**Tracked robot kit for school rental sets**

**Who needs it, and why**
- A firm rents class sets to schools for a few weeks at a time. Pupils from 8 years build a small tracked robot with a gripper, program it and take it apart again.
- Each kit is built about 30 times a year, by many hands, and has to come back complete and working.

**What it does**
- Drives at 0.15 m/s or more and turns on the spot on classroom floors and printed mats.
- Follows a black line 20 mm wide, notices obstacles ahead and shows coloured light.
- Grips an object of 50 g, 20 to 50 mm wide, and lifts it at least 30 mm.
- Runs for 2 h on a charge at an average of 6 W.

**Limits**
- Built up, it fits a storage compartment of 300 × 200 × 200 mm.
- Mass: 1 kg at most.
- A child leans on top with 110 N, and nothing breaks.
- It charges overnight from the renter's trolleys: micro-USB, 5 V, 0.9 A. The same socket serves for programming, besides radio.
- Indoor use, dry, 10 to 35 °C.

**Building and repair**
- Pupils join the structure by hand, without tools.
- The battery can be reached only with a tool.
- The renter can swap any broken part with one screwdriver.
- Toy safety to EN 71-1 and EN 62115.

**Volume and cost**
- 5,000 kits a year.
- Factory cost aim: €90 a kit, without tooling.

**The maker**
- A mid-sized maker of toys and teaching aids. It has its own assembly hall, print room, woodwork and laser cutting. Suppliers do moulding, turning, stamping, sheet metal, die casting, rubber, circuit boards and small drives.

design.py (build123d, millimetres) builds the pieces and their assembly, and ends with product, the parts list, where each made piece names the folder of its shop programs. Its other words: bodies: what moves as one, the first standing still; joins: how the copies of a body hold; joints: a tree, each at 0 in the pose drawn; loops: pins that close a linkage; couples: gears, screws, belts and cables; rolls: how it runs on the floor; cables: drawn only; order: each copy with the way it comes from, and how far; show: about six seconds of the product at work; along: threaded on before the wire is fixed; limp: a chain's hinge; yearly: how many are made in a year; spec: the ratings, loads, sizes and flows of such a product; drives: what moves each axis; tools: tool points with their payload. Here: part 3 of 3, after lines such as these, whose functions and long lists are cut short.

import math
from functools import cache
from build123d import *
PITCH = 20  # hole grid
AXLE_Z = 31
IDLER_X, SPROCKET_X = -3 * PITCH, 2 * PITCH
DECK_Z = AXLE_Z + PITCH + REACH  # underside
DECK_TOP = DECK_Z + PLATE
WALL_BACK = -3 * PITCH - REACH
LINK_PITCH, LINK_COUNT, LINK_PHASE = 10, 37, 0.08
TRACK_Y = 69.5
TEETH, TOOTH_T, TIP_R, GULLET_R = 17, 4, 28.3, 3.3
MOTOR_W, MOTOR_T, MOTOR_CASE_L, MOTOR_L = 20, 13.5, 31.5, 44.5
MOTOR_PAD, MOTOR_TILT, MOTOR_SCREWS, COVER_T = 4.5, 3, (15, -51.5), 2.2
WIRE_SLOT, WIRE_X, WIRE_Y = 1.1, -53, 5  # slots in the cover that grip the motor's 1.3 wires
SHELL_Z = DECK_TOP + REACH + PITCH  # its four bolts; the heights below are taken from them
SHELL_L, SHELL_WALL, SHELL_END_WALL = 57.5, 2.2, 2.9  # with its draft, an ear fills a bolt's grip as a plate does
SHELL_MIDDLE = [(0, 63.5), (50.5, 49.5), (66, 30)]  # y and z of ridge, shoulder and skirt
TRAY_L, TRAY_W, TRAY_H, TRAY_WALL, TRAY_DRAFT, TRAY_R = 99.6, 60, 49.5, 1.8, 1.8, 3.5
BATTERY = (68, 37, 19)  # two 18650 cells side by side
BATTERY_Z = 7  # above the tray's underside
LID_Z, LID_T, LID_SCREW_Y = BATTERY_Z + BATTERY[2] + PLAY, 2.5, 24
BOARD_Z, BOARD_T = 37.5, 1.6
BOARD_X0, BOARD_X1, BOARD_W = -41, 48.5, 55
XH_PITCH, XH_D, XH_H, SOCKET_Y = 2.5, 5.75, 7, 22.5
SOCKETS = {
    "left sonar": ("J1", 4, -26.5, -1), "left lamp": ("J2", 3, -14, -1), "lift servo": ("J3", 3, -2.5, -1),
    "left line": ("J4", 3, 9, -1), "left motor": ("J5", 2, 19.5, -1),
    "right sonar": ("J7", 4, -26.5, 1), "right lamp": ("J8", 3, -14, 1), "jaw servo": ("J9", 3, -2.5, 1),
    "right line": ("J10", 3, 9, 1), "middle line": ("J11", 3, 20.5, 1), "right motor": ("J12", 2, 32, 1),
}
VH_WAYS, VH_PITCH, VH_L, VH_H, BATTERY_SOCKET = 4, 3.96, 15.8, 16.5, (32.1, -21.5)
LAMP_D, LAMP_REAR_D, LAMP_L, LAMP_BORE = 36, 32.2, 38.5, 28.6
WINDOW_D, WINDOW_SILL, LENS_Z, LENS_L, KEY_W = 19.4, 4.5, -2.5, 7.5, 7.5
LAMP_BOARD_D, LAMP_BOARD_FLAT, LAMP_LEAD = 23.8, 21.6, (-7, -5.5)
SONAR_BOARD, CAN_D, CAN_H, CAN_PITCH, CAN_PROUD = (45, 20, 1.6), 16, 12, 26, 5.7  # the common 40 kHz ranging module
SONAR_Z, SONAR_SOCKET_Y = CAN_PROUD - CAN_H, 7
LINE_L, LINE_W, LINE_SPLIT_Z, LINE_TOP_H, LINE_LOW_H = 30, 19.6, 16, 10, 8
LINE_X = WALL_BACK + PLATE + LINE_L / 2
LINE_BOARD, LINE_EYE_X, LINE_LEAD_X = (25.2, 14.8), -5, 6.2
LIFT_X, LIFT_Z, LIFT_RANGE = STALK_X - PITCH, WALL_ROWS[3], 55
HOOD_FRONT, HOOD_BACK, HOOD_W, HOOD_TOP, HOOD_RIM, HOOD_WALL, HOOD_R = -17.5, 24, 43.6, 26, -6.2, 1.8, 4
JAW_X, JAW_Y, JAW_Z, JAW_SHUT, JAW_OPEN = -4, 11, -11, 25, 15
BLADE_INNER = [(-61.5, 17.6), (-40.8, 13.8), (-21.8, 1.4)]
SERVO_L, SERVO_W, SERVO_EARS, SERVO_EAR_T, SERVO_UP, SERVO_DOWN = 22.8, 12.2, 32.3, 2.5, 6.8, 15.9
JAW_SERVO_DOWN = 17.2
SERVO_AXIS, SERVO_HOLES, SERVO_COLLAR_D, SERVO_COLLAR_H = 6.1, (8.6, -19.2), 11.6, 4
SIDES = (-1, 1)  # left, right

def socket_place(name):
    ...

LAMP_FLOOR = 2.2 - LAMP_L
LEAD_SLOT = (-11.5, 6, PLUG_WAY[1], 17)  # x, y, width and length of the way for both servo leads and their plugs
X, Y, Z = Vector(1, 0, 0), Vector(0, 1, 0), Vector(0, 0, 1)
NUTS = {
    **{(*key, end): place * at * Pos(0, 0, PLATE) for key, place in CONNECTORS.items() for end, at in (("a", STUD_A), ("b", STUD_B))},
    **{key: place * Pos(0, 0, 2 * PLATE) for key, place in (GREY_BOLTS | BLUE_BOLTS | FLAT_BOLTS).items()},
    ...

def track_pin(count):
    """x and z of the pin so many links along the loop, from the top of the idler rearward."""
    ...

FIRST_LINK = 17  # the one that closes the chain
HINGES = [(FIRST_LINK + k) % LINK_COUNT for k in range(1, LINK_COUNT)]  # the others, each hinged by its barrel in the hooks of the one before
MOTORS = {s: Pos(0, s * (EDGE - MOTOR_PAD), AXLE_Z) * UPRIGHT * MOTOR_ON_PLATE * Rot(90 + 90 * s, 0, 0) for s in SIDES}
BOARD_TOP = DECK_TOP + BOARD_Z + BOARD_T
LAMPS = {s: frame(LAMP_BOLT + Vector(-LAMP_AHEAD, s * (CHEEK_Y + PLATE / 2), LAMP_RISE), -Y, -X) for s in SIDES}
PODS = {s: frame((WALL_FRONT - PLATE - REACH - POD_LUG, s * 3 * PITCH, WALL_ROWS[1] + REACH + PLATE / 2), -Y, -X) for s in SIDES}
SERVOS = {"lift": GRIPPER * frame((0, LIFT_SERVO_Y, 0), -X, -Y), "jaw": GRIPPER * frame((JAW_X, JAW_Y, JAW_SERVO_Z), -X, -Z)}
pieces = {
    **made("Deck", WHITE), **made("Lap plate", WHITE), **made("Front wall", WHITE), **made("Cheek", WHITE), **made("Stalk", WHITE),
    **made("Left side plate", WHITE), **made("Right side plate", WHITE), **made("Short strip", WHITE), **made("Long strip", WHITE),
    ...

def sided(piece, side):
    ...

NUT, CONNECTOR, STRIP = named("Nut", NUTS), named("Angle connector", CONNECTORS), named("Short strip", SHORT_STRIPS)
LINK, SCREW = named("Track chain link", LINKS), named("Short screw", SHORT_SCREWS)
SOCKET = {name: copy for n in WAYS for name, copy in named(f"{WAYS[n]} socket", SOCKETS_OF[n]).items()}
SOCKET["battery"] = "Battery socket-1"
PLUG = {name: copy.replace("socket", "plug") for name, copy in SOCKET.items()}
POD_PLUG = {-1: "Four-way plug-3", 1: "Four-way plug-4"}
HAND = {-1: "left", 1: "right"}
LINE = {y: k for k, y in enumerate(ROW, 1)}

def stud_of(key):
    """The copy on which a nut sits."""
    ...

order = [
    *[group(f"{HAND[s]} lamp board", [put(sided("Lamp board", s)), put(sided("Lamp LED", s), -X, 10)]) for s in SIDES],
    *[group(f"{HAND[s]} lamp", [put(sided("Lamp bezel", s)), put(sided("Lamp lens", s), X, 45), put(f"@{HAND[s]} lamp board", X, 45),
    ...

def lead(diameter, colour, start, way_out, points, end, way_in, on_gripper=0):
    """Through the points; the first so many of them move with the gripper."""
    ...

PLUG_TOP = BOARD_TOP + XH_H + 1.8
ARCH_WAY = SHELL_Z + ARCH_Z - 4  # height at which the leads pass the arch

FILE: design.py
RISER_X = BOARD_X0 - 4  # between the board and the tray's front wall


def to_plug(name, height, shift=0):
    """The last points of a lead, and its end in the plug."""
    x, y = socket_place(name) if name in SOCKETS else BATTERY_SOCKET
    end = (x + shift, y - 0.5, PLUG_TOP) if name in SOCKETS else (x + shift, y - 1.4, BOARD_TOP + VH_H - 1)
    return [(x + shift - 8, y * 0.9, PLUG_TOP + height)], end


def from_below(name, diameter, colour, start, way_out, first, hole, riser_y, height, shift=0):
    """Up through lap plate, deck and tray floor, past battery and board, and over into its plug."""
    last, end = to_plug(name, height, shift)
    through = [(-2 * PITCH + hole[0], hole[1], z) for z in (DECK_Z - 8, DECK_Z + 1, DECK_TOP + 5)] if hole else []
    rising = [(RISER_X, riser_y, z) for z in (DECK_TOP + LID_Z + 3, BOARD_TOP + 4)]
    return lead(diameter, colour, start, way_out, [*first, *through, *rising, (RISER_X + 14, riser_y, PLUG_TOP + height + 3), *last], end, -Z)


def from_nose(name, diameter, colour, start, way_out, first, arch_y, height, on_gripper=0, shift=0):
    """Over the front wall and through the shell's arch."""
    last, end = to_plug(name, height, shift)
    arch = [(x, arch_y, ARCH_WAY) for x in (-SHELL_L - 3, -TRAY_L / 2)]
    return lead(diameter, colour, start, way_out, [*first, *arch, *last], end, -Z, on_gripper)


def at(place, *point):
    return (place * Pos(*point)).position


def motor_wire(s, pole):
    """From its tag through the gripping slot in the cover."""
    tag = at(MOTORS[s], -MOTOR_L - 2.5, 7 * pole * -s, -MOTOR_T / 2)
    bend = [(WIRE_X + 1.8, WIRE_Y + 1, -MOTOR_T / 2 - 1.8), (WIRE_X, WIRE_Y, 0.5 - MOTOR_T), (WIRE_X, WIRE_Y, -MOTOR_T - COVER_T - 1), (WIRE_X - 4, WIRE_Y, -MOTOR_T - 12)]
    first = [*(at(MOTORS[s], x, y * pole * -s, z) for x, y, z in bend), (-31, s * (12 + 2 * pole), 42 + 2 * pole)]
    return from_below(f"{HAND[s]} motor", 1.3, "red" if pole > 0 else "black", tag, -X, first, (2 - 0.6 * pole, s * (2 + 0.9 * pole)), s * (18.5 + 0.9 * pole),
                      14 + pole, pole * XH_PITCH / 2)


def line_lead(side):
    """Up behind the front wall, where its plug passes too; the middle one goes beside the right one."""
    name, behind_y, bend_y, arch_y, height = {-1: ("left", -34, -24, -17, 12), 0: ("middle", 37, 20, 11, 16), 1: ("right", 34, 24, 17, 12)}[side]
    x, y = LINE_X + LINE_LEAD_X, side * PITCH
    start, roof = (x, y, LINE_SPLIT_Z + BOARD_T), (x, y, LINE_SPLIT_Z + LINE_TOP_H + 2)
    across = [] if side else [(x - 8, 14, LINE_SPLIT_Z + 28), (WALL_BACK + 11, 33, DECK_Z - 12)]
    behind = [(WALL_BACK + 7, behind_y, z) for z in (DECK_Z - 4, SHELL_Z - 4)]
    return from_nose(f"{name} line", 2.2, "black", start, Z, [roof, *across, *behind, (WALL_BACK + 2, bend_y, ARCH_WAY - 6 + 3 * (not side))], arch_y, height)


SERVO_CORES = {-1: "#5a3420", 0: "red", 1: "orange"}  # ground, 5 V and pulse

def servo_wire(name, side, core):
    outlet = 4 - (JAW_SERVO_DOWN if name == "jaw" else SERVO_DOWN)
    start, x, across = at(SERVOS[name], SERVO_AXIS - 1.5, 1.25 * core, outlet), LIFT_X + LEAD_SLOT[0], 1.25 * core
    y = at(SERVOS[name], 0, 0, outlet).Y + across
    first = [(start.X - 3.3, (start.Y + y) / 2, start.Z + 1.5), (start.X - 4.6, y, start.Z + 5), (x, y, LIFT_Z + HOOD_TOP + 4), (-98, 6 * side + across, 88), (-82, 4 * side + across, 112)]
    return from_nose(f"{name} servo", 1.2, SERVO_CORES[core], start, -X, first, 3 * side + across, 10 + core, 4, core * XH_PITCH)


# Rails, all on the controller board:
#   battery  7.4 V, 3.2 A with all drives stalled: pack -> red and black wire -> BT1 (JST VH) -> resettable fuse -> main switch (P-FET) -> reverse protection (P-FET).
#            The switch cuts all drives.
#   charging USB 5 V, 0.9 A -> BQ25887 step-up charger, 0.55 A to 4.2 V a cell -> fuse -> pack. It balances the cells by their middle tap (blue wire), the pack's
#            thermistor (white wire) lets it charge from 0 to 60 deg C only, and an input tells the controller to keep the drives off while the USB lead is in.
#   5 V      5 A step-down converter, 4.3 A at most: gearmotors (0.9 A each), servos (0.8 and 1.2 A), lamps (60 mA each), sonars (15 mA each),
#            line sensors (20 mA each), the 3.3 V rail. Each lead lies behind a resettable fuse: one for each motor and servo, one for the lamp and sensors of each side.
#   3.3 V    0.8 A regulator, 0.3 A at most: ESP32 module, USB bridge, current amplifier
# Loads and inputs; all three-way sockets have ground, 5 V and signal in that order, so that a plug in the wrong one does no harm:
#   gearmotors    TB6612 bridges A and B (1.2 A each) -> J5, J12 -> a red and a black wire each, down through the deck, gripped in the motor's cover
#   servos        a pulse output each -> J3, J9 -> three wires through the arch and the hood's roof, slack for 55 degrees of lift.
#                 A shunt measures the jaw servo's current, and the controller stops closing at 0.4 A, its rated torque.
#   lamps         a data output each -> J2, J8 -> three-core lead through the arch, laced through the lamp's board
#   sonars        trigger output, echo input through a divider -> J1, J7 -> four-core lead through the arch, a plug at each end
#   line sensors  an analogue input each, pulled up to 3.3 V -> J4, J10, J11 -> three-core lead through the arch, laced through the sensor's board
# Leads that are laced are drawn only as far as the back of their board
cables = [
    *[from_below("battery", 1.5, colour, (-BATTERY[0] / 2, 1.7 * pin - 4.5, DECK_TOP + BATTERY_Z + 6), -X, [(-42, 1.7 * pin - 10, DECK_TOP + BATTERY_Z + 9)], None,
                 1.7 * pin - 23.6, 20 + pin, pin * VH_PITCH) for pin, colour in ((-1.5, "red"), (-0.5, "black"), (0.5, "blue"), (1.5, "white"))],
    *[motor_wire(s, pole) for s in SIDES for pole in SIDES],
    *[line_lead(side) for side in (-1, 0, 1)],
    *[servo_wire(name, side, core) for name, side in zip(SERVOS, SIDES) for core in SERVO_CORES],
    *[from_nose(f"{HAND[s]} lamp", 2.2, "black", at(LAMPS[s], *LAMP_LEAD, LENS_Z - LENS_L - BOARD_T), X,
                [at(LAMPS[s], 0, 0, LAMP_FLOOR + 6), at(LAMPS[s], 0, 0, -LAMP_L - 1), (-74, s * 26, 148), (-71, s * 13, 128)], s * 8, 13) for s in SIDES],
    *[from_nose(f"{HAND[s]} sonar", 2.2, "black", at(PODS[s], 0, SONAR_SOCKET_Y - 0.5, SONAR_Z - SONAR_BOARD[2] - XH_H - 1.8), X,
                [(-82, s * 60, 95), (-69, s * 50, 106), (-69, s * 26, 115)], s * 14, 10) for s in SIDES],
]


# ================================================================ tracks in motion
SHOW_LINKS = 7
LOOP_HINGES = (8, 27)  # these follow from the rest, since the chain is closed


def pin_at(side, count):
    return [round(v, 3) for v in track_pin(count) + side * TRACK_Y * Y]


def bend_at(count):
    before, pin, after = (track_pin(count + k) for k in (-1, 0, 1))
    return (after - pin).get_angle(pin - before)


def drive(start, end):
    way = 1 if end > start else -1
    return [{"seconds": 0.1, "steady": True, "move": {
        "roll": run * 2 * math.pi * TIP_R / TEETH,
        **{f"{HAND[s]} track": run * 360 / TEETH for s in SIDES},
        **{f"{HAND[s]} pin {k}": round(bend_at(k - run) - bend_at(k), 3) for s in SIDES for k in HINGES if k not in LOOP_HINGES}}}
        for run in (start + way * k / 2 for k in range(1, 2 * abs(end - start) + 1))]


WHEELS = {"drive": ("Sprocket", SPROCKET_X), "idler": ("Idler", IDLER_X)}
JAW_AT = {s: [LIFT_X + JAW_X, s * JAW_Y, LIFT_Z + JAW_Z] for s in SIDES}
product = {
    "name": "Tracked school robot kit",
    "yearly": 5000,
    "pieces": pieces,
    "bodies": {
        "frame": ["Deck-1"],
        **{f"{HAND[s]} drive": [sided("Sprocket", s), sided("Gearmotor shaft", s)] for s in SIDES},
        **{f"{HAND[s]} idler": [sided("Idler", s)] for s in SIDES},
        **{f"{HAND[s]} link {k}": [copy] for (s, k), copy in LINK.items()},
        "gripper": ["Servo frame-1", "Gripper hood-1", "Gripper base-1", "Servo case-1", "Jaw servo case-1", "Long screw-1", "Long screw-2",
                    *[SCREW[name, x] for name in SERVOS for x in SERVO_HOLES]],
        "right jaw": ["Right finger-1", "Jaw servo output-1", "Finger screw-1", sided("Finger pad", 1)],
        "left jaw": ["Left finger-1", sided("Finger pad", -1)],
    },
    "joins": [
        *[[NUT[key], stud_of(key), "snap"] for key in NUTS],  # the nut's detents drop in behind the lugs
        *[[LINK[s, (k - 1) % LINK_COUNT], LINK[s, k], "snap"] for s in SIDES for k in HINGES],
        *[[sided("Sprocket", s), sided("Gearmotor shaft", s), "press"] for s in SIDES],
        *[[sided("Finger pad", s), f"{HAND[s].title()} finger-1", "press"] for s in SIDES],
        *[[sided("Lamp LED", s), sided("Lamp board", s), "solder"] for s in SIDES],
        *[[sided("Lamp bezel", s), sided("Lamp barrel", s), "snap"] for s in SIDES],
        *[[sided("Pod face", s), sided("Pod cup", s), "snap"] for s in SIDES],
        *[[f"Line sensor bottom-{k}", f"Line sensor top-{k}", "snap"] for k in LINE.values()],
        *[[SOCKET[name], "Controller board-1", "solder"] for name in SOCKET],
        *[[PLUG[name], SOCKET[name], "press"] for name in SOCKET],  # plugs hold by their contacts and friction lock
        *[[POD_PLUG[s], sided("Sonar board", s), "press"] for s in SIDES],
    ],
    "joints": [
        *[{"name": f"{HAND[s]} {kind}", "type": "hinge", "on": "frame", "moves": f"{HAND[s]} {kind}", "at": [x, s * TRACK_Y, AXLE_Z], "axis": [0, -1, 0]}
          for s in SIDES for kind, (_, x) in WHEELS.items()],
        *[{"name": f"{HAND[s]} track", "type": "hinge", "on": "frame", "moves": f"{HAND[s]} link {FIRST_LINK}", "at": [SPROCKET_X, s * TRACK_Y, AXLE_Z],
           "axis": [0, -1, 0], "range": [0, 150], "limp": True} for s in SIDES],
        *[{"name": f"{HAND[s]} pin {k}", "type": "hinge", "on": f"{HAND[s]} link {(k - 1) % LINK_COUNT}", "moves": f"{HAND[s]} link {k}", "at": pin_at(s, k),
           "axis": [0, 1, 0], "range": [-22, 22], "limp": True} for s in SIDES for k in HINGES],
        {"name": "lift", "type": "hinge", "on": "frame", "moves": "gripper", "at": [LIFT_X, 0, LIFT_Z], "axis": [0, 1, 0], "range": [0, LIFT_RANGE]},
        {"name": "grip", "type": "hinge", "on": "gripper", "moves": "right jaw", "at": JAW_AT[1], "axis": [0, 0, 1], "range": [-JAW_OPEN, JAW_SHUT]},
        {"name": "left jaw", "type": "hinge", "on": "gripper", "moves": "left jaw", "at": JAW_AT[-1], "axis": [0, 0, 1], "range": [-JAW_SHUT, JAW_OPEN]},
    ],
    "loops": [{"between": [f"{HAND[s]} link {k}" for k in (FIRST_LINK - 1, FIRST_LINK)], "at": pin_at(s, FIRST_LINK), "axis": [0, 1, 0]} for s in SIDES],
    "couples": [{"follows": "left jaw", "drive": "grip", "ratio": -1, "between": ["Left finger-1", "Right finger-1"]}],
    # Lifting 50 g at the tips asks 0.05 N m. The bare fingers hold 50 g at the tool point from 0.075 N m on (friction 0.3).
    "drives": [
        *[{"joint": f"{HAND[s]} drive", "by": [sided("Gearmotor case", s), sided("Gearmotor shaft", s)], "rated": 0.05, "peak": 0.18, "speed": 350} for s in SIDES],
        {"joint": "lift", "by": ["Servo output-1", "Servo case-1"], "rated": 0.06, "peak": 0.18, "speed": 600},
        {"joint": "grip", "by": ["Jaw servo case-1", "Jaw servo output-1"], "rated": 0.1, "peak": 0.3, "speed": 460},
    ],
    "tools": [{"on": "Gripper base-1", "at": [LIFT_X + JAW_X + BLADE_INNER[1][0] - 5, 0, LIFT_Z + JAW_Z], "payload_kg": 0.05}],
    # The wheels roll on the barrels of the links that lie on the floor; each sprocket turns its idler through the chain.
    "rolls": {"along": [-1, 0, 0], "wheels": [[f"{HAND[s]} {kind}", sided(piece, s)] for s in SIDES for kind, (piece, _) in WHEELS.items()]},
    "cables": cables,
    "order": order,
    "show": [
        {"light": True, "move": {"grip": -JAW_OPEN}, "seconds": 0.6},
        *drive(0, SHOW_LINKS),
        {"move": {"grip": JAW_SHUT}, "seconds": 0.7},
        {"move": {"lift": LIFT_RANGE}, "seconds": 0.8},
        *drive(SHOW_LINKS, 0),
        {"move": {"lift": 0}, "seconds": 0.7},
        {"move": {"grip": 0}, "seconds": 0.5},
    ],
    "spec": {"grams": 750, "volts": 7.4, "watts": 6, "run_hours": 2,
             "loads": [{"on": "Shell-1", "newtons": 110, "way": [0, 0, -1], "at": [0, 0, SHELL_Z + SHELL_MIDDLE[0][1]]}]},  # a child leans on it
}
